Subject: Folding camera drone for next year's range

Hello all,

We supply a large retail chain with flying toys under its own label. The chain reviews the range every year, mostly on returns and shelf space. It now wants a small folding camera quadcopter that a twelve-year-old can carry in a jacket pocket. We plan 100,000 a year.

Folded, with everything fitted, it must go into a tray of 150 x 125 x 80 mm. Take-off mass is at most 160 g. It should hover for ten minutes on one charge, indoors or outside in calm air, from 0 to 40 °C. The user opens and folds it by hand, and it must stay open in flight.

The camera sends a live picture to a phone and must turn in flight from straight ahead to straight down. The aircraft should hold its place over the floor by itself. It also has to sense obstacles ahead, behind and on both sides; that unit must come off and go back on without tools, because some sets are sold without it. The nose needs a white light, so that the pilot can see which way it points.

The battery must come out by hand, and it must not be possible to put it in wrongly. It charges from a USB-C lead at 5 V and 1 A, in 90 minutes at most. The aircraft works with our present 2.4 GHz handset.

Most returns are crash damage. It should survive a 1 m drop on to a wooden floor, and the user must be able to change a broken propeller with a small screwdriver.

The factory is a normal toy electronics maker. It has a toolroom, moulding, painting and printing, welding and gluing benches, circuit board assembly and long hand-assembly lines. Around it are the usual suppliers of pressings, turned parts, castings, springs, wire forms, foam, magnets, motors, cells, cameras and fasteners.

Please send us a proposal.

Regards

**Design reasoning**

Axes: x to the aircraft's left, y aft, z up from the floor.

**1. What ten minutes in the air asks for**

The cell is a 3.7 V lithium polymer one of 0.95 Ah and 22.5 g. It holds 3.5 Wh, so ten minutes leaves 21 W for everything. I budget 20 W in hover at 140 g. At the brief's 160 g, power would rise by (160/140)^1.5 = 1.22, and the time to an empty cell would fall to 8.6 minutes. So 140 g is my target; the model misses it, as section 11 shows.

Ideal hover power is inversely proportional to rotor diameter. Rotors of 80 mm would need 1.5 times the power of 119 mm ones and miss the time. I take 119 mm.

**2. Where four 119 mm rotors go**

The motors stand 180 mm apart across and 144 mm fore and aft. This leaves 25 mm between front and rear discs, and about 6 mm in plan between disc and hood. Open, the aircraft covers 300 x 263 mm, so fixed arms cannot meet the tray.

**3. Arms that fold past each other**

The front arms fold 111° aft and the rear arms 115° forward. With all hinges at one level, a folded front arm would run into the rear hinge. I therefore set the front hinges at z = 33.4 and the rear ones at 9.4. The front arm's underside, at 30.2 mm, then sweeps about 1 mm over the folded rear blades. The price is an order: rear arms fold first, front arms open first.

Folded length runs from the nose at y = -82.5 to the front motor cups at 52, or 135 mm. Width over the stowed blades is about 110 mm.

**4. A hinge that holds without a lock**

Each arm ends in a 10.4 mm knuckle on two 7.2 mm spigots, one on a shell and one on an acetal retainer. A sprung finger, moulded in one with the retainer, drops into a notch that lies 3° past each stop, so it keeps pressing the arm against the stop. A separate spring and catch would add pieces to every hinge.

The hinge must resist the motor's reaction, 0.007 N m at peak. I estimate 0.03 N m to leave a stop and 0.08 to break out, both to be measured. A hard knock toward the folded side swings the arm in; one the other way goes into the stop. The 0.1 mm of end play over the 9.6 mm collar lets an arm rock by up to 0.6°. The hinge needs it to turn freely, but it could use up the 1 mm over the folded rear blades; to be checked on first mouldings.

The motor's three wires pass through the knuckle beside its 3.4 mm post, so folding hardly moves them.

**5. Motors and blades**

Brushless 1503 motors of 3,500 rpm/V drive the rotors directly. One ampere gives 9.55/3,500 = 2.7 mN m, so the 2.7 A limit gives about 7 mN m. Hover should need about 4 at 140 g and 4.6 at the model's 162 g, against a rating of 5. That is 8% in hand on an estimate, so the windings' heat at 40 °C has to be measured.

The blades are PA6 and swing on shouldered screws. They give way when they hit something, and they stow along the arm. At 11,000 rpm a 0.5 g blade with its centre 30 mm out pulls 0.0005 x 0.03 x 1,152² = 20 N. The hub has (5 - 2.6) x 2.2 = 5.3 mm² beside its bore, so it sees 4 MPa. One screw frees one blade.

**6. A camera that carries its own servo**

A 1.7 g servo sits inside the head, and its horn is held in the left cheek. Beside the head, its 13.5 mm body would widen a camera that is already 52 mm across. Even a 10 g head 5 mm out of balance needs only 0.5 mN m; the servo is rated at 8.

The tilt axis is 17.7 mm above the floor, and the head's lower front edge sweeps about 16 mm below the axis. It clears a flat floor by only 1.5 mm or so, so the camera should be tilted in the air. One camera stands behind the large window; the two small windows are dummies.

**7. A battery that only goes in one way**

The battery slides in from the tail on to two blade contacts rated at 15 A; the motors draw 4 x 2.7 = 10.8 A at most and the rest under 1 A. A 1.2 mm rib on the lid, against 0.35 mm of play, stops an upturned or reversed pack at the mouth. A charger in the aircraft would ground it while a battery fills, even with a spare at hand. The charger therefore sits in the battery.

Thumb and finger pinch the latch against a grip on the lid. The latch can travel 3 mm over a length of 20.5 mm, so its strain stays below 1.5 x 1.8 x 3/20.5² = 1.9%. That is high for ABS in daily use and needs a cycle test, and a thinner root if it cracks.

**8. Obstacle pod, cooling and light**

The pod has four infrared emitters and one receiver under a light guide on its roof. It plugs 7 mm deep into the top shell on four contacts and snaps in. A key stops it if it is reversed.

The 1 W video module has a finned heat sink over vents in the rear deck, with more vents in the tail. The bay's floor is closed over the heat sink and shields the battery from it. White LEDs shine through a milky bar across the nose.

**9. Making it at 100,000 a year**

- Shells, arms, covers, camera, pod and battery housings: injection moulded ABS, mostly with 1.0 to 1.1 mm walls. Thermoformed shells could not carry the bosses and hinge posts. The shells are painted.
- The seam steps down from nose to tail, so the arm notches open at the parting and need no slides.
- Retainers and servo horn: moulded acetal, which slides well on ABS. Blades: moulded PA6.
- Light bar, pod windows and turret: moulded PC. Lens windows: moulded acrylic.
- Blade screws: cold headed, thread rolled and nickel plated.
- Barometer foam: die cut.
- Flight, charge, light and pod boards: FR4, populated and reflowed.
- Bought: motors, servo, cameras, video module, cell, connectors, switch, 36 tapping screws of two sizes and 16 M2 screws. The M2 and blade screws carry a dry nylon patch, because liquid locker would crack the ABS.

**10. Assembly and service**

1. Screw the motors into the arms, lay the wires and close the covers.
2. Put the button, downward camera, video module and flight board into the bottom shell.
3. Screw on the camera bracket, set the head in, close the cheeks and plug in the leads from above.
4. Fit the rear arms to the bottom shell and the front arms to the top shell, each under its retainer, and plug in the rear motors.
5. Screw the battery bay down through the flight board, then drop in the battery plug, light bar and light board.
6. Hold the top shell 45 mm up, plug in the front motors and the pod's socket, stow their loops, close, and drive four screws from below.
7. Fit the blades by their hand, then the pod and the battery.

A front arm can be changed by opening the body; for a rear arm the battery bay comes off too, since it covers the retainers' screws. The battery is welded and is replaced whole.

**11. Check against the brief**

- Tray 150 x 125 x 80 mm: met, at about 135 x 110 x 70 mm with the pod on. The larger cell below is 3.2 mm thicker and, with room to swell, makes this about 74 mm high. Whether it suits a twelve-year-old's jacket pocket is to be tried with a mock-up.
- 160 g: missed by my own sum, and still to be weighed. The pieces come to 156 g by their volumes, and I allow 6 g for leads, board components and paint, which makes 162. The larger cell below adds 6 g and its taller housing about 2, so this would become 170.
- Ten minutes: missed by my own sum, and still to be tested. 3.5 Wh at 20 W is 10.5 minutes to an empty cell, so landing with a tenth left gives only 9.5 even at 140 g. At 162 g hover takes 20 x (162/140)^1.5 = 25 W, and the time is 7.6 minutes. This is the weakest point. A 1.2 Ah cell, with its case and the top shell about 4 mm higher, is not enough alone: at 170 g and 27 W it gives 8.9 minutes. It is just enough at 158 g, where ten minutes at 24 W with a tenth left take 24/6/0.9 = 4.4 Wh. So 12 g must come out of the ABS mouldings, which weigh 75 g. Which walls and ribs can give it up and still survive the 1 m drop has to be worked out before release. So has the cell's size: 4.4 Wh is all that 1.2 Ah holds, and it gives less at 0 °C. The model has neither the larger cell with its higher housing nor the lighter mouldings.
- Folds by hand: met, with an estimated 1 N at the motor (0.08 N m over 80 mm). Stays open in flight: to be tested, by the estimate above.
- Camera from ahead to straight down: met, 90°.
- Live picture, present handset and holding place: to be tested.
- Obstacles on four sides: to be tested. Pod off and on without tools: met, by two 0.6 mm barbs with 45° backs.
- White nose light: drawn, 45 mm across; whether its 0.2 W show outdoors is to be tested, with stronger LEDs if not.
- Battery out by hand and only one way in: met; the latch's life is to be tested.
- Charging in 90 minutes: about 70 expected, or 88 with the larger cell; to be tested. The 88 leave only 2 minutes in hand, so that cell's charge current has to be worked out.
- 0 to 40 °C: to be tested, with the video module running.
- 1 m drop: to be tested. The motors are open to grit, for their cooling and mass. That is unsolved: they need a run in sand, and screens if they jam.
- Propeller change with a screwdriver: met, one cross-recessed screw a blade.
- 100,000 a year: the processes suit it, but mould cavities and assembly hours have to be worked out.

design.py (build123d, millimetres) builds the pieces and their assembly, and ends with product, the parts list, where each made piece names the folder of its shop programs. Its other words: bodies: what moves as one, the first standing still; joins: how the copies of a body hold; joints: a tree, each at 0 in the pose drawn; after: joints that move first; holds_by: the pair that keeps a setting, or hand, or load; stops: copies that meet at the end of a range; followers: pushed along until they touch; cables: drawn only; order: each copy with the way it comes from, and how far; show: about six seconds of the product at work; comes_out: pulls right out; limbs: a latch, tab or flap that bends as part of its piece; yearly: how many are made in a year; spec: the ratings, loads, sizes and flows of such a product; drives: what moves each axis; balances: it walks, flies, swims or balances. Part 1 of 3:

FILE: design.py
"""Folding camera quadcopter: four brushless rotors on folding arms, a tilting camera, an infrared obstacle pod and a slide-in battery."""
import functools
import math

from build123d import *


# The nose points to -y, and +x is the aircraft's left. Outlines are given by their +x half.
WALL, THIN, RIB = 1.1, 1.0, 1.1
DRAFT, SHUT_OFF = 1, 3  # degrees: on walls, and where the halves of a mould close on each other
FIT = 0.1  # play between mouldings that are put together
REGISTER = 0.8  # depth to which a boss enters its mate, and so locates two halves

# Tapping screws: thread, length, head across and high, pilot hole, clearance hole, counterbore, boss
SMALL = dict(d=1.4, length=5, head=2.7, high=1.16, pilot=1.1, clear=1.7, well=3.2, boss=3.1)
LARGE = dict(d=1.7, length=6, head=3.2, high=1.41, pilot=1.35, clear=2.0, well=3.7, boss=3.7)

# Shells
SEAM_NOSE, SEAM_WAIST, SEAM_TAIL = 40.7, 27, 16.7
SEAM = [(-100, SEAM_NOSE), (-20, SEAM_NOSE), (-18, SEAM_WAIST), (5.4, SEAM_WAIST), (6.4, SEAM_TAIL), (60, SEAM_TAIL)]  # y, z
NOSE_Y, TAIL_Y, WAIST_X = -82.4, 43, 18.2
HOOD_PLAN = [(13.8, NOSE_Y), (24.8, -70.8), (24.9, -30), (17.6, -21.4), (16.5, -12)]
HOOD_X = (14.1, 19, 25.5)  # ridge, middle and edge of the sloping flank
HOOD_ROWS = [(-84, 47.9, 45.5, 42.6), (-65, 49.3, 46.3, 43), (-46, 49.9, 46.6, 43), (-28, 49.6, 45, 42.8), (-10, 48.9, 42.6, 41.6)]  # y, then z at each HOOD_X
SCOOP_RIM = [(16.2, -50.4, 48.5), (16.4, -69, 48.1), (22.3, -60, 44.9), (23.2, -41, 44.4)]
SCOOP_FLOOR = [(17.9, -56, 45.6), (17.9, -58, 45.6), (20.6, -55, 44.2), (20.8, -51.4, 44.1)]
BACK_PLAN = [(WAIST_X, -24), (WAIST_X, 13), (16.3, 29), (13.1, TAIL_Y)]
BACK_ROWS = [(-26, 49.3, 15), (-6, 49, 14.5), (14, 47.4, 13.4), (30, 45, 12.4), (46, 42, 11.4)]  # y, top, half width of the top
BACK_BEVEL = 50
BACK_SIDE = [(-25.6, SEAM_NOSE - 0.2), (-25.6, 10), (44, 10), (40.2, 39.6), (35, 44.6), (34.2, 53), (-17.5, 53)]  # y, z
SPINE_PLAN, SPINE_LEVEL, SPINE_RISE = [(14.3, -30), (14.3, -17), (6.5, 4), (3, 38)], 48.5, 2.3
VENTS, VENT_PITCH, VENT_W, VENT_Y = 11, 2.2, 1.1, (-20.7, -18.5)
BLOCK_PLAN = [(15, 10.2), (25.9, 20.4), (26, 35), (15.5, TAIL_Y)]
BLOCK_TOP = [(12, 27.4), (25, 23.9), (27, 22)]  # x, z
CHIN_Z, CHIN_DRAFT, CHIN_RELIEF = 33.6, 5, (13, -72, 0.9)  # the relief clears the camera: half width, rear end, depth
SHOULDER = [(16, 20), (26, 33), (26, 45)]  # x, z
BELLY_Z, BELLY_Y, DECK_Z = 4, -50.5, 7
BELLY_FRONT = [(14.2, BELLY_Z), (15.2, BELLY_Z + 1), (15.6, 14), (17.4, SEAM_WAIST), (17.8, 45)]  # x, z
BELLY_SIDE = [(BELLY_Y + 0.4, BELLY_Z), (2.5, BELLY_Z), (4.5, DECK_Z), (22, DECK_Z), (22, 45), (BELLY_Y - 0.3, 45)]  # y, z
FOOT_AT, FOOT_D = (15.3, 22), 5.6
SHELL_SCREWS = [(15, -59, 39), (15, 36.8, 17.6)]  # x, y and the level at which the bosses meet
LIGHT_WINDOW = [(13.7, 38.5), (21.7, 38.9), (22.4, 39.5), (22.6, SEAM_NOSE), (22.4, 41.9), (21.6, 42.6), (13.7, 46.5)]  # x, z
CHIN_RIB_X = 13.6  # a rib down each corner of the chin
LIGHT_BAR_END = -70
LIGHT_RIB_X, LIGHT_BOARD_Y, LIGHT_BOARD_Z, LIGHT_BOARD = 11.5, -75, 41.5, (26, 9, 0.8)
LIGHT_PLAY, LIGHT_PRONG = 0.25, 1.8  # the light board's play at its ends and its top, and the rib beside its slot
LIGHT_FORK_H, LIGHT_FUNNEL_H, LIGHT_FUNNEL = 2.5, 1.2, 35  # the top shell's forks over that board: their depth, and the depth and angle of their mouths
BUTTON_AT, BUTTON_D, BUTTON_GAP = (0, -4), 6, 0.3  # the gap is the button's free travel before it meets the switch
SWITCH_H, SWITCH_BODY, SWITCH_TRAVEL = 3.8, 2.8, 0.25
FLOW_AT, FLOW_WINDOW = (0, -31), 5  # downward camera
BELLY_VENTS, BELLY_VENT_W, BELLY_VENT_PITCH, BELLY_VENT_ROW = 5, 1.3, 3, (-17, 9)  # the row: its y and length
DECK_VENT_ROWS, TAIL_VENTS, TAIL_VENT_H = [(25, 5.4), (33, 5.4)], (4.5, 7.5, 10.5), 4.5  # air comes in under the video module and leaves at the tail

# Arms. Each is drawn about its hinge, along +x, with the side toward which it folds at +y.
ARM_HALF, ARM_LOW, ROOT_LOW, ROOT_TOP, ARM_TOP, STRIP_TOP = 5.3, -3.2, 0, 7.1, 8.1, 8.9
ROOT_END, RAMP_S, RAMP_SLANT, STRIP_S, STRIP_HALF, STRIP_WIDENS = 10, 20, 1.2, 26.5, 3.1, 17.8
KNUCKLE_D, KNUCKLE_BORE, SPIGOT_D, SPIGOT_BORE, SPIGOT_H, COLLAR_D = 10.4, 7.45, 7.2, 5.4, 2, 9.6
POST_AT, POST_D, POST_PLAY = (-1, 0), 3.4, 0.15  # the post through each knuckle stands inboard, and the wires pass outboard of it
EYE_EDGE = 0.2  # where the wires' way begins; it passes the motor's plug, 4.2 x 1.1
CUP_D, CUP_TOP, CUP_BLEND, DECK_TOP, COVER_SCREW, COVER_SCREW_IN = 18.5, 7.8, 3, 5.3, 12.3, 34
FRONT = dict(hinge=(18.3, -37, 33.4), heading=-22.7, length=79.9, offset=4.5, step=18.2, fold=111, hand=1, leg=True)
REAR = dict(hinge=(20, 24.2, 9.4), heading=30.5, length=84.6, offset=5.7, step=25.3, fold=115, hand=-1, leg=False)
STEP_RUN, COVER_T, COVER_BOSS_TOP, COVER_WELL_TOP = 4, 1.2, 3.4, 0.4  # covers under the arms
END_PLAY = 0.1  # the post is so much longer than the knuckle, which the retainer's finger holds against the shell's collar
ROOT_WALL, DECK_T, DECK_BORE, CUP_SLEEVE_TOP, CUP_WEB = 2.1, 2, 3.4, 3, 3
LEAD_SLOT, LEAD_SLOT_R = (2.4, 5.2), 6.4  # in the deck, inboard of the motor; it passes the motor's plug
LEG_TOP, LEG_TIP, LEG_TWIST = ((5.4, 0.8), (5, 8.6)), ((5.9, 1.6), (3.2, 5.6)), -10  # centre and size
RETAINER_T, RETAINER_EYE, RETAINER_END, RETAINER_EARS = 2.2, 9, -17.4, [(-9, 5.2), (-9, -5.2)]
FINGER_ROOT, FINGER_TIP, FINGER_W, DETENT_R, DETENT_H, DETENT_FLAT = -14, -4, (5.4, 3.2), 4.6, 0.9, 0.4  # the finger tapers, and its tooth has 45 degree flanks
FINGER_PRELOAD, FINGER_BEND = 0.3, 5.5  # how far the tooth is drawn into the notch's flank, and the finger's swing
NOTCH_PAST = 0.25  # each notch lies so far past its stop (3 degrees), so the tooth keeps the arm pressed against the stop

# Motor, 1503 outrunner: z = 0 under its base, four M2 holes on a 9 mm circle, 1.5 mm shaft
BELL_D, BELL_LOW, BELL_TOP, BELL_PLATE, MOTOR_PCD, MOTOR_SHAFT = 18, 2.8, 9.4, 1.6, 9, 1.5
RING_TOP, RING_SEAM = 7.65, (0.2, 0.15)  # where the steel ring meets the bell's aluminium top; the seam's depth and half width
RING_T, RING_SPIGOT, AIR_GAP = 0.7, 0.55, 0.2  # the ring's wall, and how far the top enters it
BLADE_SEAT = BELL_TOP + 0.4  # raised pads round the blade screws' threads
STATOR_D, STATOR_Z, STATOR_H, SLOTS, POLES = 15, 3.7, 3, 9, 12
BEARING_D, BEARING_W, BEARING_Z, TUBE_D = 4, 2, (0.2, 5.2), 5.2
ROTOR_ANGLES = {"front left": 69.7, "front right": 110.3, "rear left": 112, "rear right": 65.3}

# Blades: span from the pivot; leading edge across and high; trailing edge across and high; thickness
PIVOT_R, HUB_D, HUB_H, HUB_BORE = 5, 5, 2.2, 2.6
BLADE_ROWS = [(1.5, 1.6, 1.3, -1.6, 0.9, 1.4), (6.8, 3.4, 2.5, -4.3, 0.5, 1.3), (12.1, 4.2, 3.5, -6.9, -0.1, 1.3), (17.4, 4.3, 3.9, -7.9, -0.6, 1.2),
              (22.7, 4.1, 4, -7.6, -0.1, 1.2), (28, 3.8, 4, -6.9, 0.6, 1.1), (33.3, 3.5, 4, -6.1, 1.2, 1.1), (38.6, 3.2, 4, -5.3, 1.7, 1),
              (43.9, 2.9, 4, -4.5, 2.2, 1), (49.2, 2.6, 4, -3.6, 2.7, 0.9), (54.5, 2.3, 4, -2.7, 3.2, 0.9)]
BLADE_CAMBER, BLADE_KNOTS, BLADE_FAT = 0.035, [0, 0.12, 0.35, 0.7, 1], [0, 0.65, 1, 0.7, 0]  # places along the chord, and how full the section is there
BLADE_EDGE = 0.5  # blunt edges
PIN_HEAD, PIN_HEAD_H, PIN_D, PIN_L, PIN_THREAD, PIN_THREAD_L = 4, 0.8, 2.4, 2.4, 1.6, 2
PIN_CROSS = (1.0, 0.25, 0.7)  # half length and half width of the recess, and its depth

# Camera. Its pieces are drawn about the tilt axis; w runs forward.
TILT_AT, TILT_RANGE = (0, -69.5, 17.7), 90
HEAD_OUTLINE, HEAD_FACE, HEAD_BACK = [(9.6, -11.3), (10.2, -0.2), (12.5, 7.6), (9.6, 11.4)], 11.8, 11.5
HEAD_TAIL = [(9.2, -5.4), (9.6, -0.2), (10, 3.6), (8.8, 5.4)]
POCKET_SMALL = [(1.5, 3), (9, 0.6), (10.7, 7.3), (8.6, 9.9), (1.5, 9.9)]
POCKET_SMALL_FLOOR = [(2.8, 3.9), (8.8, 2), (10.1, 7.2), (8.3, 9.3), (2.8, 9.3)]
POCKET_LARGE, POCKET_DEPTH = [(7.9, -9.8), (8.2, -2), (0, 0.2)], 1.7
LENS_SMALL, LENS_LARGE = ((5.9, 6.1), 4.4), ((0, -4.6), 6)  # centre, diameter; only the large one has a camera behind it
PANE_T, PANE_D = 1.1, 4.4  # the flat middle of the large window, which takes in the camera's 70 degrees
TRUNNION_D, TRUNNION_END, TRUNNION_RIBS, JOURNAL_D, JOURNAL_END = 14.6, 17, (13.6, 15.4), 6.6, 18.8
LUG_X, LUG_R, CHEEK_TONGUE_Z = (18.85, 19.85), 4.5, (-7.2, -6.1)  # a lug on each journal hooks behind its cheek's wall
HEAD_SCREWS = [(-5.6, 7), (6.4, -7)]
HEAD_RIBS, HEAD_RIB_PITCH, HEAD_RIB, HEAD_RIB_END = 9, 1.6, (1, 0.4), 6.5  # on top of the head: width and height, and how far forward they run
CHEEK_D, CHEEK_X, DOME_D, DOME_FLAT, DOME_X, CHEEK_SCREW = 17.4, (17.5, 23.6), 13, 7.4, 25.9, (20.5, 4.4)
YOKE_HOLLOW_TOP, CAP_SEAT = -2.7, 1.2
YOKE_X, YOKE_Z, YOKE_BACK, YOKE_BAR, YOKE_SCREWS = 22.6, (-8.4, -0.6), 18.6, 1.6, [(12, -4.5), (-12, -4.5)]
YOKE_RIDGE, YOKE_FLANGE = (20.4, 19.2, 4), 2.6  # the ridge on each arm: x of its foot and crest, and its top; depth of the cross bar's flanges
SERVO, SERVO_X, SERVO_NOSE, SPLINE_D, SPLINE_L = (13.5, 13.5, 6.2), 7, 3.4, 2.9, 3  # 1.7 g servo: along x, y, z
HORN_D, HORN_SQUARE, HORN_END = 4.4, 3, 22
MODULE, MODULE_LENS = (8, 8, 2.6), (4.6, 2)  # camera module: body; lens barrel across and long
MODULE_W = HEAD_FACE - POCKET_DEPTH - THIN - 1.3  # face of the camera module's body

# Obstacle pod, drawn about the point under its turret
POD_AT = (0, -31, 61.8)
POD_CORE, POD_R = 7.4, 5.7  # half the flat, and the radius of the round sides
POD_ROWS = [(-22, POD_R, POD_R), (1.5, 6.3, 7), (11, POD_R, POD_R)]  # y, how far the side and the shoulder stand out
POD_FLAT, POD_LIP, POD_RIM = (6.6, POD_R), 1.6, 0.8  # half width and height of the channel on top; the lip round a window is bevelled out to the rim
NECK, NECK_Y, NECK_R, NECK_END = (15, 10.5), 1, 2.5, -19.3  # it stands 7 deep in its seat
NECK_KEY_W, NECK_KEY_H = 1.2, 6.2  # a rib in the seat stops a reversed pod before its pins touch
NECK_TAB, NECK_SLIT, NECK_TAB_ROOT, NECK_BARB, NECK_BARB_H = 5, 2, -11.3, 0.6, 1.6  # two snap tabs in the neck: width, slits, root, and their barbs
PORT_D, PORT_BORE, PORT_X, PORT_Y = 5.2, 2.6, 14.9, 0.8
TURRET_D, TURRET_TIP, TURRET_H, TURRET_FLANK_R, TURRET_SPIGOT, EYE_D, EYE_H = 5.6, 2.6, 2.6, 8, 4.6, 4.6, 1.6
POD_BOARD, POD_BOARD_Y, POD_BOARD_TOP, POD_SCREWS = (22, 27.8, 0.8), -5.5, -0.8, [(6.5, -11), (-6.5, -11)]
RECEIVER_WELL, EMITTER_IN, HOOD_HALF, HOOD_BACK = (8.6, 5.8), 1.5, 1.8, 0.9  # room round the receiver; the emitters' place from the board's edge, and their room beside and behind
POD_PINS, POD_PIN_PITCH, POD_PIN_Y, POD_PIN_D, POD_CONTACT_D = 4, 2, -1, 0.5, 1.1
POD_PLUG_L, POD_SOCKET_L = POD_BOARD_TOP - POD_BOARD[2] - NECK_END, 4.5

# Boards and battery, all inside
BOARD, BOARD_Y, BOARD_Z = (28, 59, 1.0), -14.5, 10.5
BOARD_CORNER, POD_BOARD_CORNER, SMALL_BOARD_CORNER = 2, 1.5, 1
LIGHT_LEAD, CHARGER_LEAD, CHARGER_LAMP = (-7, -2.8), (-6, 4.2), (-7.8, -4.2)  # on their boards; a lead has two pads
CHARGER_SENSE = (-8.95, -1.4)  # pad for the cell's thermistor
LEAD_PITCH = 3.6
BOARD_SCREWS = [(x, y) for y in (-20, 0) for x in (9.4, -9.4)]
BOARD_RESTS = [(x, y) for y in (-42.5, 14.5) for x in (12, -12)]
SOCKETS = {"front left": (8.2, -34.5), "front right": (-8.2, -34.5), "rear left": (8.2, 11.6), "rear right": (-8.2, 11.6), "battery": (0, -23.1),
           "servo": (0, -40.6), "light": (-9, -40.6), "pod": (9, -40.6), "video": (0, 11.6), "antenna": (-12.4, -14.5)}
FOAM, FOAM_AT, FOAM_TOP = (8, 8, 3.5), (0, 4), 15.1  # squeezed by a quarter on the barometer, which stands 1 high
VIDEO, VIDEO_Y, VIDEO_Z, VIDEO_SINK = (16, 22, 1), 29, 10.1, (12, 12, 3.2)
PACK_HALF, PACK_Y, PACK_Z, PACK_SEAM = 11.5, (-21, 43.6), (22, 38.4), 29.3
BAY_HALF, BAY_FLOOR, BAY_SIDE, BAY_WALL_END = 11.7, 21.85, 29, 28
CELL, CELL_Y, CELL_Z = (20, 47, 12), 18, 24.5  # 0.9 is left over it for swelling
CHARGER, CHARGER_Y, CHARGER_Z = (20.6, 12.6, 0.8), -13.2, 25  # the case's side walls locate it
USB_MOUTH_X = PACK_HALF - 0.15  # flush with the case, so that a USB-C plug goes right home
LATCH_W, LATCH_Y, LATCH_T, LATCH_BEND, BARB_Y, BARB_H = 10, (30.5, 51), (1.8, 1.2), 6.3, 41.2, 0.8  # the tongue tapers from its root to its barb
GRIP_LOW, GRIP_RIDGES, GRIP_RIDGE = 26.2, (0, 2.8), (1.2, 1)  # the lid's grip is the tongue's stop; ridges on both: from the end, and their width and height
PACK_KEY_X, PACK_KEY_H, PACK_KEY_END = 3.5, 1.2, 36  # a rib on the lid stops an upturned battery at the mouth
PLUG_W, PLUG_H, BLADE_PITCH, BLADE_CONTACT, CONTACT_LEAD_IN = 10, 4.5, 4, (0.6, 2.4), 0.5


def both(half):
    """A whole outline from its +x half."""
    return [*half, *((-u, v) for u, v in reversed(half) if u)]


def sides(points):
    """The points and their mirror images."""
    return [(s * p[0], *p[1:]) for p in points for s in (1, -1)]


def turned(points, angle, to=(0, 0)):
    c, s = math.cos(math.radians(angle)), math.sin(math.radians(angle))
    return [(to[0] + u * c - v * s, to[1] + u * s + v * c) for u, v in points]


def span(u0, u1, v0, v1):
    return [(u0, v0), (u1, v0), (u1, v1), (u0, v1)]


def around(at, size):
    return span(at[0] - size[0] / 2, at[0] + size[0] / 2, at[1] - size[1] / 2, at[1] + size[1] / 2)


def row(count, pitch):
    return [(k - (count - 1) / 2) * pitch for k in range(count)]


def inset(points, by):
    """The outline moved inward, with mitred corners."""
    points = [Vector(*p) for p in points]
    way = math.copysign(1, sum(a.cross(b).Z for a, b in zip(points, points[1:] + points[:1])))
    normals = [Vector(0, 0, way).cross(b - a).normalized() for a, b in zip(points, points[1:] + points[:1])]
    return [tuple(p + (m + n) * (by / (1 + m.dot(n))))[:2] for p, m, n in zip(points, normals[-1:] + normals, normals)]


def outline(points, level=0, r=0):
    wire = Wire.make_polygon([(u, v, level) for u, v in points])
    return Face(wire).fillet_2d(r, wire.vertices()).outer_wire() if r else wire


def tapered(points, start, end, draft=DRAFT, r=0, on=Plane.XY):
    """The outline at level start, drawn to level end; it shrinks on the way by the draft."""
    lean = abs(end - start) * math.tan(math.radians(draft))
    return Solid.make_loft([on * outline(points, start, r), on * outline(inset(points, lean), end, r)], ruled=True)


def peg(at, start, end, d, draft=DRAFT, on=Plane.XY):
    """A round boss or core pin, d across at level start; it shrinks on the way to level end by the draft."""
    length = abs(end - start)
    base = Plane(on.from_local_coords((*at[:2], start)), on.x_dir, on.z_dir * math.copysign(1, end - start))
    return Solid.make_cone(d / 2, d / 2 - length * math.tan(math.radians(draft)), length, base) if draft else Solid.make_cylinder(d / 2, length, base)


def along_x(profile, x0=-120, x1=120):
    return Solid.extrude(Face(Plane.YZ * outline(profile, x0)), (x1 - x0, 0, 0))


def along_y(profile, y0=-120, y1=120):
    return Solid.extrude(Face(Plane.XZ * outline(profile, -y0)), (0, y1 - y0, 0))


def slab(low, high, on=Plane.XY):
    return tapered(span(-150, 150, -150, 150), low, high, 0, on=on)


def spun(profile, axis=Axis.Z):
    """A profile revolved: (radius, z) about z, or (x, radius) about x."""
    return Solid.revolve(Face(Plane.XZ * outline(profile)), 360, axis)


def pair(solid):
    return [solid, solid.mirror(Plane.YZ)]


def cut(*tools):
    add(list(tools), mode=Mode.SUBTRACT)


def keep(tool):
    add(tool, mode=Mode.INTERSECT)


def pilot(at, face, way, screw, seat=THIN, on=Plane.XY):
    """The cored hole for a tapping screw that enters at level face, through a seat of that thickness."""
    return peg(at, face - way * 0.01, face + way * (screw["length"] - seat + 0.6), screw["pilot"], 0.5, on)


def well(at, seat, mouth, screw, on=Plane.XY):
    """Counterbore and clearance hole for a screw whose head bears at level seat."""
    way = math.copysign(1, seat - mouth)
    return peg(at, seat, mouth, screw["well"], -DRAFT, on).fuse(peg(at, seat - way * 0.1, seat + way * (WALL + 0.2), screw["clear"], 0, on))


def on_arm(arm, points, fold=0):
    """Where points of the left arm lie in plan, with the arm folded so far."""
    return turned([(s, t * arm["hand"]) for s, t in points], arm["heading"] + arm["hand"] * fold, arm["hinge"])


def ears(arm):
    return sides([(arm["hinge"][0] + u, arm["hinge"][1] + v) for u, v in RETAINER_EARS])


# Body

def scoop(depth):
    """The dent in the hood's flank, from its floor to above its rim."""
    rim = [Vector(*a) + (Vector(*a) - Vector(*b)) * 0.3 for a, b in zip(SCOOP_RIM, SCOOP_FLOOR)]
    floor, top = [Vector(*p) for p in SCOOP_FLOOR], [Vector(p.X, p.Y, 56) for p in rim]
    facets = [floor[:3], [floor[0], floor[2], floor[3]], top]
    for k in range(4):
        facets += [[floor[k - 1], floor[k], rim[k]], [floor[k - 1], rim[k], rim[k - 1]], [rim[k - 1], rim[k], top[k], top[k - 1]]]
    return Solid(Shell([Face(Wire.make_polygon(f)) for f in facets])).fix().translate((0, 0, -depth))


def hood_section(y, levels, drop):
    ridge, middle, edge = ([Vector(s * x, y, z - drop) for s in (1, -1)] for x, z in zip(HOOD_X, levels))
    low = [Vector(p.X, y, SEAM_WAIST) for p in edge]
    return Wire([Edge.make_line(low[1], low[0]), Edge.make_line(low[0], edge[0]), Edge.make_spline([edge[0], middle[0], ridge[0]]),
                 Edge.make_line(*ridge), Edge.make_spline([ridge[1], middle[1], edge[1]]), Edge.make_line(edge[1], low[1])])


def back_section(y, top, half, wall):
    foot = (half + 9, top - 9 * math.tan(math.radians(BACK_BEVEL)))
    return Plane.XZ * outline(inset(both([(foot[0], 0), foot, (half, top)]), wall), -y)


@functools.cache
def upper_body(wall=0.0):
    """Hood, back, spine and hinge blocks as one solid; with a wall, the room inside."""
    with BuildPart() as hood:
        add(tapered(inset(both(HOOD_PLAN), wall - 0.3), SEAM_NOSE - 9, 53, 2, 1.6 - wall))
        keep(Solid.make_loft([hood_section(y, levels, 1.2 * wall) for y, *levels in HOOD_ROWS]))
        cut(*pair(scoop(1.2 * wall)))
    with BuildPart() as spine:
        with BuildSketch(Plane.YZ):
            with BuildLine():
                crest = Spline([(y, top + SPINE_RISE - wall) for y, top, _ in BACK_ROWS])
                Polyline(crest @ 1, (BACK_ROWS[-1][0], 41), (BACK_ROWS[0][0], 46), crest @ 0)
            make_face()
        extrude(amount=WAIST_X, both=True)
        keep(tapered(inset(both(SPINE_PLAN), wall - (SPINE_LEVEL - 43 + wall * 2) * math.tan(math.radians(18))), 43 - wall * 2, 52.5 - wall, 18))
    with BuildPart() as back:
        add(Solid.make_loft([back_section(*r, wall) for r in BACK_ROWS]))
        add(spine.part)
        keep(tapered(inset(both(BACK_PLAN), wall - 0.05), SEAM_TAIL - 3, 54))
        keep(along_x(inset(BACK_SIDE, wall)))
    with BuildPart() as body:
        add(tapered(inset(both(BLOCK_PLAN), wall - 0.1), SEAM_TAIL - 3, 29, 2, 1.6 - wall))
        keep(along_y(inset(both([(BLOCK_TOP[-1][0], 0), *BLOCK_TOP[::-1]]), wall)))
        add([back.part, hood.part])
    return body.part


@functools.cache
def lower_body(wall=0.0):
    """Chin, belly and rear deck as one solid; with a wall, the room inside."""
    with BuildPart() as chin:
        add(tapered(inset(both(HOOD_PLAN), wall - 2 * math.tan(math.radians(CHIN_DRAFT))), SEAM_NOSE + 2, 19, CHIN_DRAFT, 1.6 - wall))
        keep(along_x(inset([(-100, CHIN_Z), (BELLY_Y - 2, CHIN_Z), (BELLY_Y + 1, 17), (0, 17), (0, 50), (-100, 50)], wall)))
        keep(along_y(inset(both(SHOULDER), wall)))
        half, end, depth = CHIN_RELIEF
        cut(tapered(inset(span(-half, half, -100, end), -wall), CHIN_Z + depth + wall, CHIN_Z - 1, -10))
    with BuildPart() as belly:
        add(along_y(inset(both(BELLY_FRONT), wall)))
        keep(along_x(inset(BELLY_SIDE, wall)))
    with BuildPart() as body:
        add(tapered(inset(both(BLOCK_PLAN), wall - 0.03), SEAM_TAIL + 2, DECK_Z + wall, DRAFT, 1.6 - wall))
        add([belly.part, chin.part])
    return body.part


def under_seam():
    return along_x([*SEAM, (SEAM[-1][0], -30), (SEAM[0][0], -30)])


def light_window(play=0.0):
    return tapered(inset(both(LIGHT_WINDOW), -play), -NOSE_Y - 14, -NOSE_Y + 1, DRAFT, on=Plane.XZ)


def root_plan(arm):
    """The crank of an arm's root: its outer side, then the side toward which it folds."""
    return [(-2.4, -4.4), (ROOT_END, -arm["offset"] - ARM_HALF)], [(ROOT_END, -arm["offset"] + ARM_HALF), (3.6, 3.4)]


def arm_notches(arm):
    """The notches in the lower shell in which an arm swings. Their ends are its stops."""
    outer, inner = root_plan(arm)
    far = 2 * ROOT_END
    plan = [*on_arm(arm, [*outer, (far, outer[1][1])]), *on_arm(arm, [(2 * far, 0)], arm["fold"] / 2), *on_arm(arm, [(far, inner[0][1]), *inner], arm["fold"])]
    low = arm["hinge"][2] - 0.2
    return pair(tapered(plan, low, low + ROOT_TOP + 1, -SHUT_OFF))


def wire_eye(start, end, draft):
    """The half-round way for a motor's wires, outboard of the post."""
    return peg((0, 0), start, end, SPIGOT_BORE, draft) & tapered(span(EYE_EDGE, SPIGOT_D, -SPIGOT_D, SPIGOT_D), start, end, draft)


def spigot(arm, face, way, back, cored):
    """The collar on which a knuckle bears, the spigot on which it turns, and the post through it on which the retainer is screwed; left and right."""
    tip = face + way * (ROOT_TOP + END_PLAY)
    with BuildPart() as post:
        add(peg((0, 0), face, back, COLLAR_D, -DRAFT))
        add(peg((0, 0), face, face + way * SPIGOT_H, SPIGOT_D, 0))
        chamfer(post.edges().filter_by(GeomType.CIRCLE).sort_by(Axis.Z)[-1 if way > 0 else 0], 0.3)
        cut(wire_eye(face + way * SPIGOT_H, back, DRAFT))
        add(peg(POST_AT, tip, back, POST_D, -0.5))
        chamfer(post.faces().sort_by(Axis.Z)[-1 if way > 0 else 0].edges(), 0.3)
        cut(peg(POST_AT, tip + way * 0.01, cored, LARGE["pilot"], 0.5))  # the pilot hole runs on, and cores out the collar
    return pair(post.part.translate((*arm["hinge"][:2], 0)))


def hinge_posts(arm, face, back):
    """The two bosses of each retainer, from their face back to the shell, with the webs that brace them."""
    x, y = arm["hinge"][:2]
    ear_x, ear_y = x + RETAINER_EARS[0][0], RETAINER_EARS[0][1]
    webs = [span(ear_x - 0.6, ear_x + 0.6, y - ear_y, y + ear_y), *(span(ear_x - 2.6, ear_x + 4.2, y + v - 0.6, y + v + 0.6) for v in (ear_y, -ear_y))]
    return [*(peg(p, face, back, LARGE["boss"], -0.5) for p in ears(arm)), *(web for plan in webs for web in pair(tapered(plan, face, back, -0.5)))]


def neck_plan():
    return around((POD_AT[0], POD_AT[1] + NECK_Y), NECK)


def neck_ends():
    """The front and rear faces of the pod's neck: y in the pod, and the way that each faces."""
    return [(NECK_Y + way * NECK[1] / 2, way) for way in (-1, 1)]


def pod_pins_plan(play=0.0):
    return inset(around((0, POD_PIN_Y), (POD_PINS * POD_PIN_PITCH + 0.4, 2.4)), -play)


def upper_openings():
    """What the cavity forms in the top shell: the grille and the pod's socket."""
    floor = POD_AT[2] + NECK_END
    key = tapered(around((NECK[0] / 2, POD_AT[1] + NECK_Y), (2 * WALL, NECK_KEY_W)), floor, floor + NECK_KEY_H, 0.5)
    return [*(tapered(span(x - VENT_W / 2, x + VENT_W / 2, *VENT_Y), 47.5, 54, -DRAFT) for x in row(VENTS, VENT_PITCH)),
            tapered(inset(neck_plan(), -FIT), floor, 53, -DRAFT, NECK_R + FIT).cut(key).fuse(tapered(turned(pod_pins_plan(), 0, POD_AT), floor + 1, floor - WALL - 0.01, 0))]


def battery_opening():
    keyway = tapered(span(PACK_KEY_X - RIB, PACK_KEY_X + RIB, 38, 50), PACK_Z[1] + PACK_KEY_H + 0.3, PACK_Z[1] - 1, -SHUT_OFF)
    return tapered(span(-BAY_HALF, BAY_HALF, 39, 60), PACK_Z[1] + 0.2, SEAM_TAIL - 1, -SHUT_OFF).fuse(keyway)


def make_top_shell():
    floor = POD_AT[2] + NECK_END
    knuckle_top = FRONT["hinge"][2] + ROOT_TOP
    board_y = (LIGHT_BOARD_Y - LIGHT_BOARD[2] - FIT, LIGHT_BOARD_Y + FIT)
    board_top = LIGHT_BOARD_Z + LIGHT_BOARD[1] / 2 + LIGHT_PLAY
    fork_tip = board_top - LIGHT_FORK_H
    with BuildPart() as inside:  # bosses and ribs
        add([peg(p, p[2], 54, LARGE["boss"], -0.5) for p in sides(SHELL_SCREWS[:1])])
        add([peg(p, p[2], 30, LARGE["boss"], -0.5) for p in sides(SHELL_SCREWS[1:])])
        for x, y, z in SHELL_SCREWS[:1]:  # webs that take a push on an arm from its collar to the front boss, and from there to the wall
            webs = span(x - 0.6, x + 0.6, y - 8, FRONT["hinge"][1] - 2.5), span(x - 7, HOOD_X[-1], y - 0.6, y + 0.6)
            add([web for plan in webs for web in pair(tapered(plan, knuckle_top + 0.3, 54, -0.5))])
        add(hinge_posts(FRONT, FRONT["hinge"][2] - END_PLAY, 54))
        for u, v in RETAINER_EARS:  # ties from the bosses to the collar, over the knuckle
            add(pair(tapered(turned(span(COLLAR_D / 2 - 1, math.hypot(u, v), -0.6, 0.6), math.degrees(math.atan2(v, u)), FRONT["hinge"]), knuckle_top + 0.3, 54, -0.5)))
        add(spigot(FRONT, knuckle_top, -1, 50, 46))
        add(tapered(inset(neck_plan(), -WALL - FIT), floor - WALL, 54, -DRAFT, NECK_R + WALL + FIT))
        cut(*(tapered(around((0, POD_AT[1] + y + way * 0.9), (NECK_TAB + 1, 2)), floor - WALL - 1, floor + NECK_BARB_H, 0.5) for y, way in neck_ends()))  # catches for the pod's barbs
        add(pair(tapered(span(7.4, 7.4 + RIB, -14, 30), PACK_Z[1] + 0.2, 54, -0.5)))  # guides over the battery
        add(pair(tapered(span(PLUG_W / 2 - RIB, PLUG_W / 2, PACK_Y[0] - 3.6, PACK_Y[0] - 1), PACK_SEAM + PLUG_H + FIT, 54, -0.5)))  # keep the battery plug in its notch
        add(pair(tapered(span(LIGHT_RIB_X - RIB / 2, LIGHT_RIB_X + RIB / 2, board_y[0] - LIGHT_PRONG, board_y[1] + LIGHT_PRONG), fork_tip, 54, -0.5)))
        cut(tapered(span(-20, 20, *board_y), board_top, SEAM_NOSE, -DRAFT), tapered(span(-20, 20, *board_y), fork_tip + LIGHT_FUNNEL_H, fork_tip, -LIGHT_FUNNEL))
        keep(upper_body(WALL / 2))
    with BuildPart() as shell:
        add(upper_body())
        cut(upper_body(WALL))
        cut(under_seam())
        cut(light_window(FIT))
        add(inside.part)
        cut(*upper_openings())
        cut(battery_opening())
        cut(*(pilot(p, p[2], 1, LARGE, WALL) for p in sides(SHELL_SCREWS)))
        cut(*(peg(p, FRONT["hinge"][2] - END_PLAY - 0.01, 47, LARGE["pilot"], 0.5) for p in ears(FRONT)))
    return shell.part


def yoke_screws():
    return [(x, z + TILT_AT[2]) for x, z in YOKE_SCREWS]


def lower_openings():
    """What the cavity forms in the bottom shell: screw wells, the button's hole, the downward window and vents."""
    return [*(well(p, p[2] - WALL, low, LARGE) for half, low in zip(SHELL_SCREWS, (CHIN_Z - 1, DECK_Z - 1)) for p in sides([half])),
            peg(BUTTON_AT, BELLY_Z - 1, BELLY_Z + WALL + 0.01, BUTTON_D + 0.4, 0), peg(FLOW_AT, BELLY_Z + WALL + 0.01, BELLY_Z - 1, FLOW_WINDOW, -25),
            *(tapered(around((x, y), (BELLY_VENT_W, length)), level + WALL + 0.01, level - 1, -DRAFT, 0.6)
              for level, rows in ((BELLY_Z, [BELLY_VENT_ROW]), (DECK_Z, DECK_VENT_ROWS)) for y, length in rows for x in row(BELLY_VENTS, BELLY_VENT_PITCH))]


def tail_vents():
    return [tapered(around(p, (BELLY_VENT_W, 4)), SEAM_TAIL - TAIL_VENT_H, SEAM_TAIL + 1, -SHUT_OFF) for p in sides([(x, TAIL_Y) for x in TAIL_VENTS])]


def front_holes():
    """What the slide forms in the belly's front wall: holes for the bracket's screws and the camera's leads."""
    face = -TILT_AT[1] - YOKE_BACK
    return [*(pilot(p, face, -1, LARGE, YOKE_BAR, Plane.XZ) for p in yoke_screws()),
            tapered(around((0, TILT_AT[2] + 3), (8, 3.6)), face + 1, face - 2.2, DRAFT, 1.5, Plane.XZ)]


def make_bottom_shell():
    floor, deck = BELLY_Z + WALL, DECK_Z + WALL
    board_y = (LIGHT_BOARD_Y - LIGHT_BOARD[2] - FIT, LIGHT_BOARD_Y + FIT)
    board_end = LIGHT_BOARD[0] / 2 + LIGHT_PLAY
    with BuildPart() as inside:  # bosses and ribs
        add([peg(p, p[2] + REGISTER, low, LARGE["boss"] + 2 * WALL + 0.3, -DRAFT) for half, low in zip(SHELL_SCREWS, (CHIN_Z, DECK_Z)) for p in sides([half])])
        cut(*(peg(p, p[2], p[2] + REGISTER + 0.1, LARGE["boss"] + 2 * FIT, -5) for p in sides(SHELL_SCREWS)))
        add(hinge_posts(REAR, REAR["hinge"][2] + ROOT_TOP + END_PLAY, DECK_Z))
        add(spigot(REAR, REAR["hinge"][2], 1, DECK_Z, deck + 0.5))
        add([peg(p, BOARD_Z, BELLY_Z, LARGE["boss"], -DRAFT) for p in BOARD_SCREWS])
        add([tapered(around((x * 1.1, y), (5, RIB)), BOARD_Z, BELLY_Z, -0.5) for x, y in BOARD_RESTS])
        add([tapered(span(x - 1.6, x + 1.6, BELLY_Y - 1, BELLY_Y + 5.4), z + 1.7, BELLY_Z, -0.5) for x, z in yoke_screws()])
        add([tapered(around((0, VIDEO_Y + y), (VIDEO[0] - 4, RIB)), VIDEO_Z, DECK_Z, -0.5) for y in row(3, 8)])
        add(tapered(around(FLOW_AT, [v + 2 * THIN + 0.3 for v in MODULE[:2]]), floor + 3.6, BELLY_Z, -DRAFT))
        cut(tapered(around(FLOW_AT, [v + 0.2 for v in MODULE[:2]]), floor + 1.5, floor + 5, -DRAFT), tapered(around(FLOW_AT, [v - 0.6 for v in MODULE[:2]]), floor + 2, BELLY_Z - 1))
        add(pair(tapered(span(LIGHT_RIB_X - RIB / 2, LIGHT_RIB_X + RIB / 2, NOSE_Y + 2.6, board_y[1] + LIGHT_PRONG), SEAM_NOSE - 1, CHIN_Z, -0.5)))
        cut(tapered(span(-20, 20, *board_y), LIGHT_BOARD_Z - LIGHT_BOARD[1] / 2, SEAM_NOSE, -DRAFT))
        add(pair(tapered(span(board_end, board_end + RIB, board_y[0] - THIN, board_y[1] + THIN), SEAM_NOSE - 1, CHIN_Z, -0.5)))  # stops at the light board's ends
        keep(lower_body(WALL / 2))
    with BuildPart() as shell:
        add(lower_body())
        add([peg(p, DECK_Z + 0.5, 0, FOOT_D, 4) for p in sides([FOOT_AT])])
        add(pair(tapered(span(15, WAIST_X, SEAM[4][0], 13.2), SEAM_TAIL, SEAM_TAIL - THIN, 0)))  # closes the step in the seam
        add(pair(tapered(span(CHIN_RIB_X - THIN / 2, CHIN_RIB_X + THIN / 2, NOSE_Y, NOSE_Y + 1.5), LIGHT_WINDOW[0][1] + 0.5, CHIN_Z, 0.5)))
        cut(lower_body(WALL), *pair(peg(FOOT_AT, deck + 0.01, WALL, FOOT_D - 2 * WALL, 4) - peg(REAR["hinge"], deck + 0.1, 0, COLLAR_D + 0.3, -DRAFT)))
        keep(under_seam())
        cut(*arm_notches(FRONT), *arm_notches(REAR), *tail_vents(), light_window(FIT))
        add(inside.part)
        add([peg((x, z), -TILT_AT[1] - YOKE_BACK, -BELLY_Y - 0.6, 3.2, 0, Plane.XZ) for x, z in yoke_screws()])  # seats of the camera bracket
        cut(*lower_openings())
        cut(*front_holes())
        cut(*(pilot(p, REAR["hinge"][2] + ROOT_TOP + END_PLAY, -1, LARGE, RETAINER_T) for p in ears(REAR)))
        cut(*(pilot(p, BOARD_Z, -1, LARGE, BOARD[2] + WALL) for p in BOARD_SCREWS))
    return shell.part


def nose(depth):
    return tapered(inset(both(HOOD_PLAN), depth), CHIN_Z, 50, 0, max(1.6 - depth, 0.3))


def make_light_bar():
    with BuildPart() as flange:
        add(tapered(both([(13.9, 37.4), (22.7, 38), (23, SEAM_NOSE), (22.7, 42.1), (13.6, 46.3)]), -NOSE_Y - 14, -NOSE_Y + 1, DRAFT, on=Plane.XZ))
        keep(nose(1.5))
    with BuildPart() as bar:
        add(light_window())
        keep(nose(-0.1))
        add(flange.part)
        cut(nose(2.5), along_x(span(LIGHT_BAR_END, 0, 0, 60)))
    return bar.part


def make_power_button():
    stem = BOARD_Z - SWITCH_H - BUTTON_GAP - BELLY_Z - WALL
    with BuildPart() as button:
        with BuildSketch(Plane.XZ):
            Polygon((0, -WALL - 0.2), (BUTTON_D / 2 - 0.4, -WALL - 0.2), (BUTTON_D / 2, -WALL + 0.2), (BUTTON_D / 2, 0), (BUTTON_D / 2 + 1.1, 0), (BUTTON_D / 2 + 1.1, THIN),
                    (BUTTON_D / 2 - THIN, THIN), (BUTTON_D / 2 - THIN - 0.05, -0.2), (0.9, -0.2), (0.85, stem), (0, stem), align=None)
        revolve()
    return button.part


# Arms

def motor_at(arm):
    return arm["length"], -arm["offset"]


def arm_floor(arm, rise):
    """All that lies under an arm's stepped underside, raised by rise."""
    step, shift = arm["step"], 0.35 * rise
    return along_y([(-20, ROOT_LOW + rise), (step + shift, ROOT_LOW + rise), (step + STEP_RUN + shift, ARM_LOW + rise), (120, ARM_LOW + rise), (120, -60), (-20, -60)], -40, 40)


def cover_room(arm):
    return arm_floor(arm, COVER_T) & tapered(span(KNUCKLE_D / 2 + 0.6, 130, -50, 50), -70, 20, 0)


def arm_plan(arm, wall=0.0):
    outer, inner = root_plan(arm)
    return inset([*outer, (arm["length"], outer[1][1]), (arm["length"], inner[0][1]), *inner], wall)


def cup_blends(arm):
    """The rounds between the beam's sides and the motor cup."""
    length, mid = motor_at(arm)
    across = ARM_HALF + CUP_BLEND
    back = math.sqrt((CUP_D / 2 + CUP_BLEND) ** 2 - across ** 2)
    web = tapered([(length - back, mid - across), (length, mid), (length - back, mid + across)], ARM_LOW - 0.5, CUP_TOP, 0)
    return web.cut(*(peg((length - back, mid + side * across), ARM_LOW - 0.5, CUP_TOP, 2 * CUP_BLEND + 0.06, -DRAFT) for side in (1, -1)))


def arm_body(arm, wall=0.0):
    """The beam with its thin root, ramp and raised strip, and the motor cup; with a wall, the channel inside."""
    length, mid = motor_at(arm)
    slant = lambda s: [(s - 2 * RAMP_SLANT, mid - 2 * ARM_HALF), (length + 20, mid - 2 * ARM_HALF), (length + 20, mid + 2 * ARM_HALF), (s + 2 * RAMP_SLANT, mid + 2 * ARM_HALF)]
    with BuildPart() as beam:
        add(slab(ARM_LOW - 1, ROOT_TOP - wall))
        add(tapered(slant(RAMP_S + wall / 2), ROOT_TOP - wall, ARM_TOP - wall, 55))
        if not wall:
            half = [(STRIP_S, STRIP_HALF), (length - STRIP_WIDENS, STRIP_HALF - 0.3), (length - STRIP_WIDENS + 2, ARM_HALF + 0.4), (length, ARM_HALF + 0.4)]
            strip = [(s + side * (s == STRIP_S), mid + side * t) for side in (-1, 1) for s, t in half[::-side]]
            add(tapered(strip, ARM_TOP, STRIP_TOP, 25))
        keep(tapered(arm_plan(arm, wall - 0.06), ARM_LOW - 0.5, STRIP_TOP + 1))
        cut(peg((length, mid), DECK_TOP - DECK_T if wall else CUP_TOP, STRIP_TOP + 2, CUP_D + (0.2 if wall else 0.7), -DRAFT))
        add(peg((length, mid), ARM_LOW - 0.5, DECK_TOP - DECK_T if wall else CUP_TOP, CUP_D - 2 * wall))
        if not wall:
            add(cup_blends(arm))
    return beam.part


def motor_screws(arm):
    return [turned([(MOTOR_PCD / 2, 0)], a, motor_at(arm))[0] for a in range(45, 360, 90)]


def cover_screws(arm):
    return (arm["length"] - COVER_SCREW, -arm["offset"]), (COVER_SCREW_IN, -arm["offset"])


def arm_openings(arm):
    """What the cavity forms in an arm: the motor's seat with its holes, and the screw well."""
    length, mid = motor_at(arm)
    seat = peg((length, mid), DECK_TOP, STRIP_TOP + 2, CUP_D - 2 * WALL - 0.4, -DRAFT)
    holes = [peg((length, mid), DECK_TOP + 1, DECK_TOP - DECK_T - 0.01, DECK_BORE, 0), *(peg(p, DECK_TOP + 1, DECK_TOP - DECK_T - 0.01, 2.3, 0) for p in motor_screws(arm)),
             tapered(around((length - LEAD_SLOT_R, mid), LEAD_SLOT), DECK_TOP + 1, DECK_TOP - DECK_T - 0.01, 0, 0.8)]
    return [seat.fuse(*holes), well(cover_screws(arm)[0], COVER_BOSS_TOP + THIN, STRIP_TOP + 1, SMALL)]


def detent_notches(arm):
    """Two notches in the knuckle's face toward the retainer, for the arm open and folded."""
    face, way = (ROOT_LOW, 1) if arm["leg"] else (ROOT_TOP, -1)
    opened = 180 + abs(arm["heading"])
    floor = face + way * (DETENT_H - END_PLAY - FINGER_PRELOAD + NOTCH_PAST)
    vee = both([(DETENT_FLAT / 2 + DETENT_H, floor - way * DETENT_H), (DETENT_FLAT / 2, floor)])
    notch = along_x(vee, KNUCKLE_BORE / 2 - 0.4, KNUCKLE_D / 2 + 0.3)
    return [notch.translate((0, past, 0)).rotate(Axis.Z, angle) for angle, past in ((opened, NOTCH_PAST), (opened - arm["fold"], -NOTCH_PAST))]


def root_walls(arm):
    """What thickens the channel's sides from the knuckle to the step."""
    return tapered(span(-20, arm["step"] + 1, -30, 30), -10, 20, -DRAFT) - tapered(arm_plan(arm, ROOT_WALL - 0.06), ARM_LOW - 0.5, STRIP_TOP + 1)


def build_arm(arm):
    length, mid = motor_at(arm)
    outer, inner = cover_screws(arm)
    with BuildPart() as piece:
        add(arm_body(arm))
        cut(arm_body(arm, THIN) - root_walls(arm))
        cut(arm_floor(arm, 0), cover_room(arm))
        add(peg((0, 0), ROOT_LOW, ROOT_TOP, KNUCKLE_D))
        add(peg(outer, COVER_BOSS_TOP, ARM_TOP - 0.5, SMALL["well"] + 2 * THIN, -DRAFT))
        add(tapered(span(outer[0], length - CUP_D / 2 + 0.5, mid - CUP_WEB / 2, mid + CUP_WEB / 2), COVER_BOSS_TOP, ARM_TOP - 0.5, -DRAFT))  # joins that boss to the cup
        add(peg(inner, COVER_WELL_TOP, ARM_TOP - 0.5, SMALL["boss"], -DRAFT))
        for s in (RAMP_S + 7, (inner[0] + outer[0]) / 2 - 6, (inner[0] + outer[0]) / 2 + 6):  # cross ribs, over the wires
            add(tapered(around((s, mid), (THIN, 2 * ARM_HALF - 1.2)), 3, ARM_TOP - 0.5, -0.5))
        add(tapered(span(ROOT_END - 1, ROOT_END + 1, mid - ARM_HALF + 1.2, mid + ARM_HALF - 1.2), ROOT_LOW + COVER_T, ROOT_TOP - 0.5, -0.5))  # bulkhead at the stops
        cut(tapered(span(ROOT_END - 1.2, ROOT_END + 1.2, mid - 2.2, mid + 0.8), ROOT_LOW, 3.6))  # the wires' way under it
        cut(*arm_openings(arm))
        cut(pilot(inner, COVER_WELL_TOP, 1, SMALL))
        cut(peg((0, 0), ROOT_LOW - 0.01, ROOT_TOP + 0.01, KNUCKLE_BORE, 0.5))
        cut(tapered(turned(span(2, 6.2, -1.4, 1.4), -38), ROOT_LOW - 0.01, ROOT_TOP - SPIGOT_H - 0.3))  # the wires' way into the knuckle
        cut(*detent_notches(arm))
    return piece.part


def leg_section(level, wall=0.0):
    """The front leg's outline at a level between the cup and the floor."""
    f = (ARM_LOW - level) / (FRONT["hinge"][2] + ARM_LOW)
    (u, v), size = ([a + (b - a) * f for a, b in zip(top, tip)] for top, tip in zip(LEG_TOP, LEG_TIP))
    return outline(turned(inset(around((0, 0), size), wall), LEG_TWIST, (FRONT["length"] + u, v - FRONT["offset"])), level, 1.5 - wall)


def leg_room(wall):
    room = Solid.make_loft([leg_section(ARM_LOW + COVER_T + 0.01, wall), leg_section(ARM_LOW - 15, wall)], ruled=True)
    return room & peg(motor_at(FRONT), ARM_LOW + COVER_T + 0.02, ARM_LOW - 16, CUP_D - 2 * wall - 2.5, 0.3)


def cover_well(arm):
    return well(cover_screws(arm)[1], COVER_WELL_TOP - THIN, ARM_LOW - 1, SMALL)

def build_cover(arm):
    length, mid = motor_at(arm)
    outer, inner = cover_screws(arm)
    top = ARM_LOW + COVER_T
    with BuildPart() as leg:
        loft([Face(leg_section(ARM_LOW + 0.5)), Face(leg_section(-FRONT["hinge"][2]))], ruled=True)
        fillet(leg.edges().group_by(Axis.Z)[0], 0.8)
    with BuildPart() as sleeve:  # stands in the motor cup, and takes knocks on the leg into it
        add(peg((length, mid), top, CUP_SLEEVE_TOP, CUP_D - 2 * THIN - 3 * FIT))
        cut(peg((length, mid), top, CUP_SLEEVE_TOP, CUP_D - 2 * THIN - 3 * FIT - 2 * 1.2, -0.5), tapered(span(length - 12, length - 4, mid - ARM_HALF, mid + ARM_HALF), top, CUP_SLEEVE_TOP, -DRAFT))
    with BuildPart() as piece:
        add(arm_body(arm))
        keep(cover_room(arm))
        cut(arm_floor(arm, 0), tapered(span(0, KNUCKLE_D / 2 + 0.6 + FIT, -30, 30), -10, 10, 0))
        add([peg(outer, COVER_BOSS_TOP, top, SMALL["boss"], -DRAFT), peg(inner, COVER_WELL_TOP, top, SMALL["well"] + 2 * THIN, -DRAFT)])
        for side in (1, -1):  # locating lips
            add(tapered(around(((inner[0] + outer[0]) / 2, mid + side * (ARM_HALF - THIN - FIT - RIB / 2)), (outer[0] - inner[0] - 10, RIB)), top, top + 1.3))
        add(sleeve.part)
        if arm["leg"]:
            add(leg.part)
            add(tapered(around((length + 2.3, mid), (RIB + 0.1, CUP_D - 4)), top, top + 3.5))  # ties the leg to the sleeve
            cut(leg_room(WALL))
        cut(cover_well(arm), pilot(outer, COVER_BOSS_TOP, -1, SMALL))
    return piece.part


@functools.cache
def arm_piece(kind, front, hand):
    shape = kind(FRONT if front else REAR)
    return shape if hand > 0 else mirror(shape, Plane.XZ)


def make_front_arm_left():
    return arm_piece(build_arm, True, 1)


def make_front_arm_right():
    return arm_piece(build_arm, True, -1)


def make_rear_arm_left():
    return arm_piece(build_arm, False, -1)


def make_rear_arm_right():
    return arm_piece(build_arm, False, 1)


def make_front_cover_left():
    return arm_piece(build_cover, True, 1)


def make_front_cover_right():
    return arm_piece(build_cover, True, -1)


def make_rear_cover_left():
    return arm_piece(build_cover, False, -1)


def make_rear_cover_right():
    return arm_piece(build_cover, False, 1)


def make_hinge_retainer():
    """Screwed on the post through a knuckle and on two bosses beside it. Its sprung finger presses the knuckle on its collar with 4 N and drops into its notches;
    the arm leaves a stop at about 0.03 N m and breaks out at 0.08. The wires pass through its eye."""
    ear_x, ear_y = RETAINER_EARS[0]
    root, tip = (w / 2 for w in FINGER_W)
    whole = lambda half: [(u, side * v) for side in (-1, 1) for u, v in half[::-side]]
    with BuildPart() as retainer:
        with BuildSketch():
            Circle(RETAINER_EYE / 2)
            Polygon(*whole([(RETAINER_END, ear_y + 0.4), (FINGER_ROOT, ear_y + 2.2), (ear_x + 1.5, ear_y + 2.2), (-1, ear_y + 1.4), (2.6, RETAINER_EYE / 2 - 1)]), align=None)
            Polygon(*whole([(FINGER_ROOT, root + 0.9), (FINGER_TIP + 0.6, root + 0.1)]), align=None, mode=Mode.SUBTRACT)
            Polygon(*whole([(FINGER_ROOT, root), (FINGER_TIP, tip)]), align=None)
            with Locations(*RETAINER_EARS, POST_AT):
                Circle(LARGE["clear"] / 2, mode=Mode.SUBTRACT)
            with Locations((EYE_EDGE, 0)):  # the post's screw hole is open to the eye
                Rectangle(2, 1.2, mode=Mode.SUBTRACT)
        extrude(amount=RETAINER_T)
        add(peg((0, 0), 0, -SPIGOT_H, SPIGOT_D, 0))
        chamfer(retainer.edges().sort_by(Axis.Z)[0], 0.3)
        cut(wire_eye(RETAINER_T, -SPIGOT_H, 0), peg(POST_AT, 0, -SPIGOT_H, POST_D + POST_PLAY, 0))
        add(along_x(both([(DETENT_FLAT / 2 + DETENT_H, 0), (DETENT_FLAT / 2, -DETENT_H)]), 2 * -DETENT_R - FINGER_TIP, FINGER_TIP))
    return retainer.part


# Rotors

def make_motor_base():
    with BuildPart() as base:
        with BuildSketch():
            Circle(TUBE_D / 2 + 1)
            SlotOverall(MOTOR_PCD + 4.4, 4, rotation=45)
            SlotOverall(MOTOR_PCD + 4.4, 4, rotation=-45)
            with PolarLocations(MOTOR_PCD / 2, 4, 45):
                Circle(1, mode=Mode.SUBTRACT)
        extrude(amount=2.2)
        add(peg((0, 0), 0, BEARING_Z[1] + BEARING_W, TUBE_D, 0))
        cut(peg((0, 0), 0, BEARING_Z[0] + BEARING_W, BEARING_D, 0), peg((0, 0), BEARING_Z[1], BELL_TOP, BEARING_D, 0), peg((0, 0), 0, BELL_TOP, BEARING_D - 0.8, 0))
    return base.part


def make_motor_stator():
    with BuildPart() as stator:
        with BuildSketch(Plane.XY.offset(STATOR_Z)):
            Circle(STATOR_D / 2)
            Circle(STATOR_D / 2 - 0.7, mode=Mode.SUBTRACT)
            with PolarLocations(STATOR_D / 2, SLOTS, 180 / SLOTS):
                Rectangle(3, 1.2, mode=Mode.SUBTRACT)
            with PolarLocations(5, SLOTS):
                Rectangle(4, 1.3)
            Circle(TUBE_D / 2 + 0.9)
            Circle(TUBE_D / 2, mode=Mode.SUBTRACT)
        extrude(amount=STATOR_H)
    return stator.part


def make_motor_winding():
    with BuildPart() as coil:
        with BuildSketch(Plane.YZ.offset(3.9)):
            with Locations((0, STATOR_Z + STATOR_H / 2)):
                RectangleRounded(2.6, STATOR_H + 1.4, 0.7)
                Rectangle(1.3, STATOR_H, mode=Mode.SUBTRACT)
        extrude(amount=2.7)
    with BuildPart() as winding:
        with PolarLocations(0, SLOTS):
            add(coil.part)
        add(spun(span(4.1, 4.8, STATOR_Z - 0.9, STATOR_Z - 0.3)))
    return winding.part


def make_motor_bearing():  # 1.5 x 4 x 2
    with BuildPart() as bearing:
        add(spun(span(MOTOR_SHAFT / 2 + 0.02, BEARING_D / 2, 0, BEARING_W)))
    return bearing.part


def make_motor_bell():
    r, plate = BELL_D / 2, BELL_TOP - BELL_PLATE
    with BuildPart() as bell:
        with BuildSketch(Plane.XZ):
            Polygon((r - RING_T, RING_TOP - RING_SPIGOT), (r - RING_T, RING_TOP), (r - RING_SEAM[0], RING_TOP), (r - 0.05, plate), (r - 0.05, BELL_TOP - 0.35), (r - 0.4, BELL_TOP),
                    (r - 1.4, BELL_TOP), (r - 1.6, plate), (r - 1.3, RING_TOP - RING_SPIGOT), align=None)
        revolve()
        with BuildSketch(Plane.XY.offset(plate)):
            Rectangle(BELL_D - 2, 1.7)
            Rectangle(1.7, BELL_D - 2)
            Circle(2.2)
            with Locations((PIVOT_R, 0), (-PIVOT_R, 0)):
                Circle(1.9)
                Circle(PIN_THREAD / 2, mode=Mode.SUBTRACT)
        extrude(amount=BELL_PLATE)
        with BuildSketch(Plane.XY.offset(BELL_TOP)):
            with Locations((PIVOT_R, 0), (-PIVOT_R, 0)):
                Circle(1.9)
                Circle(PIN_THREAD / 2, mode=Mode.SUBTRACT)
        extrude(amount=BLADE_SEAT - BELL_TOP)
        add(peg((0, 0), plate, BEARING_Z[1] + BEARING_W + 0.05, 2.4, 0))
        cut(peg((0, 0), 0, BELL_TOP, MOTOR_SHAFT, 0))
    return bell.part


def make_motor_flux_ring():
    """The bell's steel skirt, which carries the flux from each magnet to the next."""
    r, (depth, half) = BELL_D / 2, RING_SEAM
    with BuildPart() as ring:
        with BuildSketch(Plane.XZ):
            Polygon((r - RING_T, BELL_LOW), (r, BELL_LOW), (r, RING_TOP - half), (r - depth, RING_TOP), (r - RING_T, RING_TOP), align=None)
        revolve()
    return ring.part


def make_motor_magnets():
    with BuildPart() as magnets:
        with BuildSketch(Plane.XY.offset(STATOR_Z - 0.3)):
            Circle(BELL_D / 2 - RING_T)
            Circle(STATOR_D / 2 + AIR_GAP, mode=Mode.SUBTRACT)
            with PolarLocations(STATOR_D / 2 + AIR_GAP, POLES):
                Rectangle(0.8, 0.7, mode=Mode.SUBTRACT)
        extrude(amount=STATOR_H + 0.6)
    return magnets.part


def make_motor_shaft():  # with its retaining ring
    r = MOTOR_SHAFT / 2
    with BuildPart() as shaft:
        add(spun([(0, -0.7), (r, -0.7), (r, -0.2), (1.4, -0.2), (1.4, BEARING_Z[0] - 0.05), (r, BEARING_Z[0] - 0.05), (r, BELL_TOP), (r - 0.2, BELL_TOP + 0.2), (0, BELL_TOP + 0.2)]))
    return shaft.part


def camber_line(s, lead, lead_z, trail, trail_z):
    return [Vector(s, lead + (trail - lead) * f, lead_z + (trail_z - lead_z) * f + 4 * f * (1 - f) * BLADE_CAMBER * (lead - trail)) for f in BLADE_KNOTS]


def blade_section(*sizes):
    """A cambered section with blunt edges."""
    *edges, thick = sizes
    upper, lower = ([p + Vector(0, 0, side * (BLADE_EDGE + (thick - BLADE_EDGE) * fat) / 2) for p, fat in zip(camber_line(*edges), BLADE_FAT)] for side in (1, -1))
    return Wire([Edge.make_spline(upper, parameters=BLADE_KNOTS), Edge.make_line(upper[-1], lower[-1]),
                 Edge.make_spline(lower[::-1], parameters=[1 - k for k in BLADE_KNOTS[::-1]]), Edge.make_line(lower[0], upper[0])])


@functools.cache
def make_blade_ccw():
    with BuildPart() as blade:
        add(Solid.make_loft([blade_section(*r) for r in BLADE_ROWS]))
        add(peg((0, 0), 0, HUB_H, HUB_D, 0))
        cut(peg((0, 0), 0, HUB_H, HUB_BORE, 0))
    return blade.part


def make_blade_cw():
    return mirror(make_blade_ccw(), Plane.XZ)


def cross(reach, half):
    return [p for a in range(0, 360, 90) for p in turned([(half, -half), (reach, -half), (reach, half)], a)]
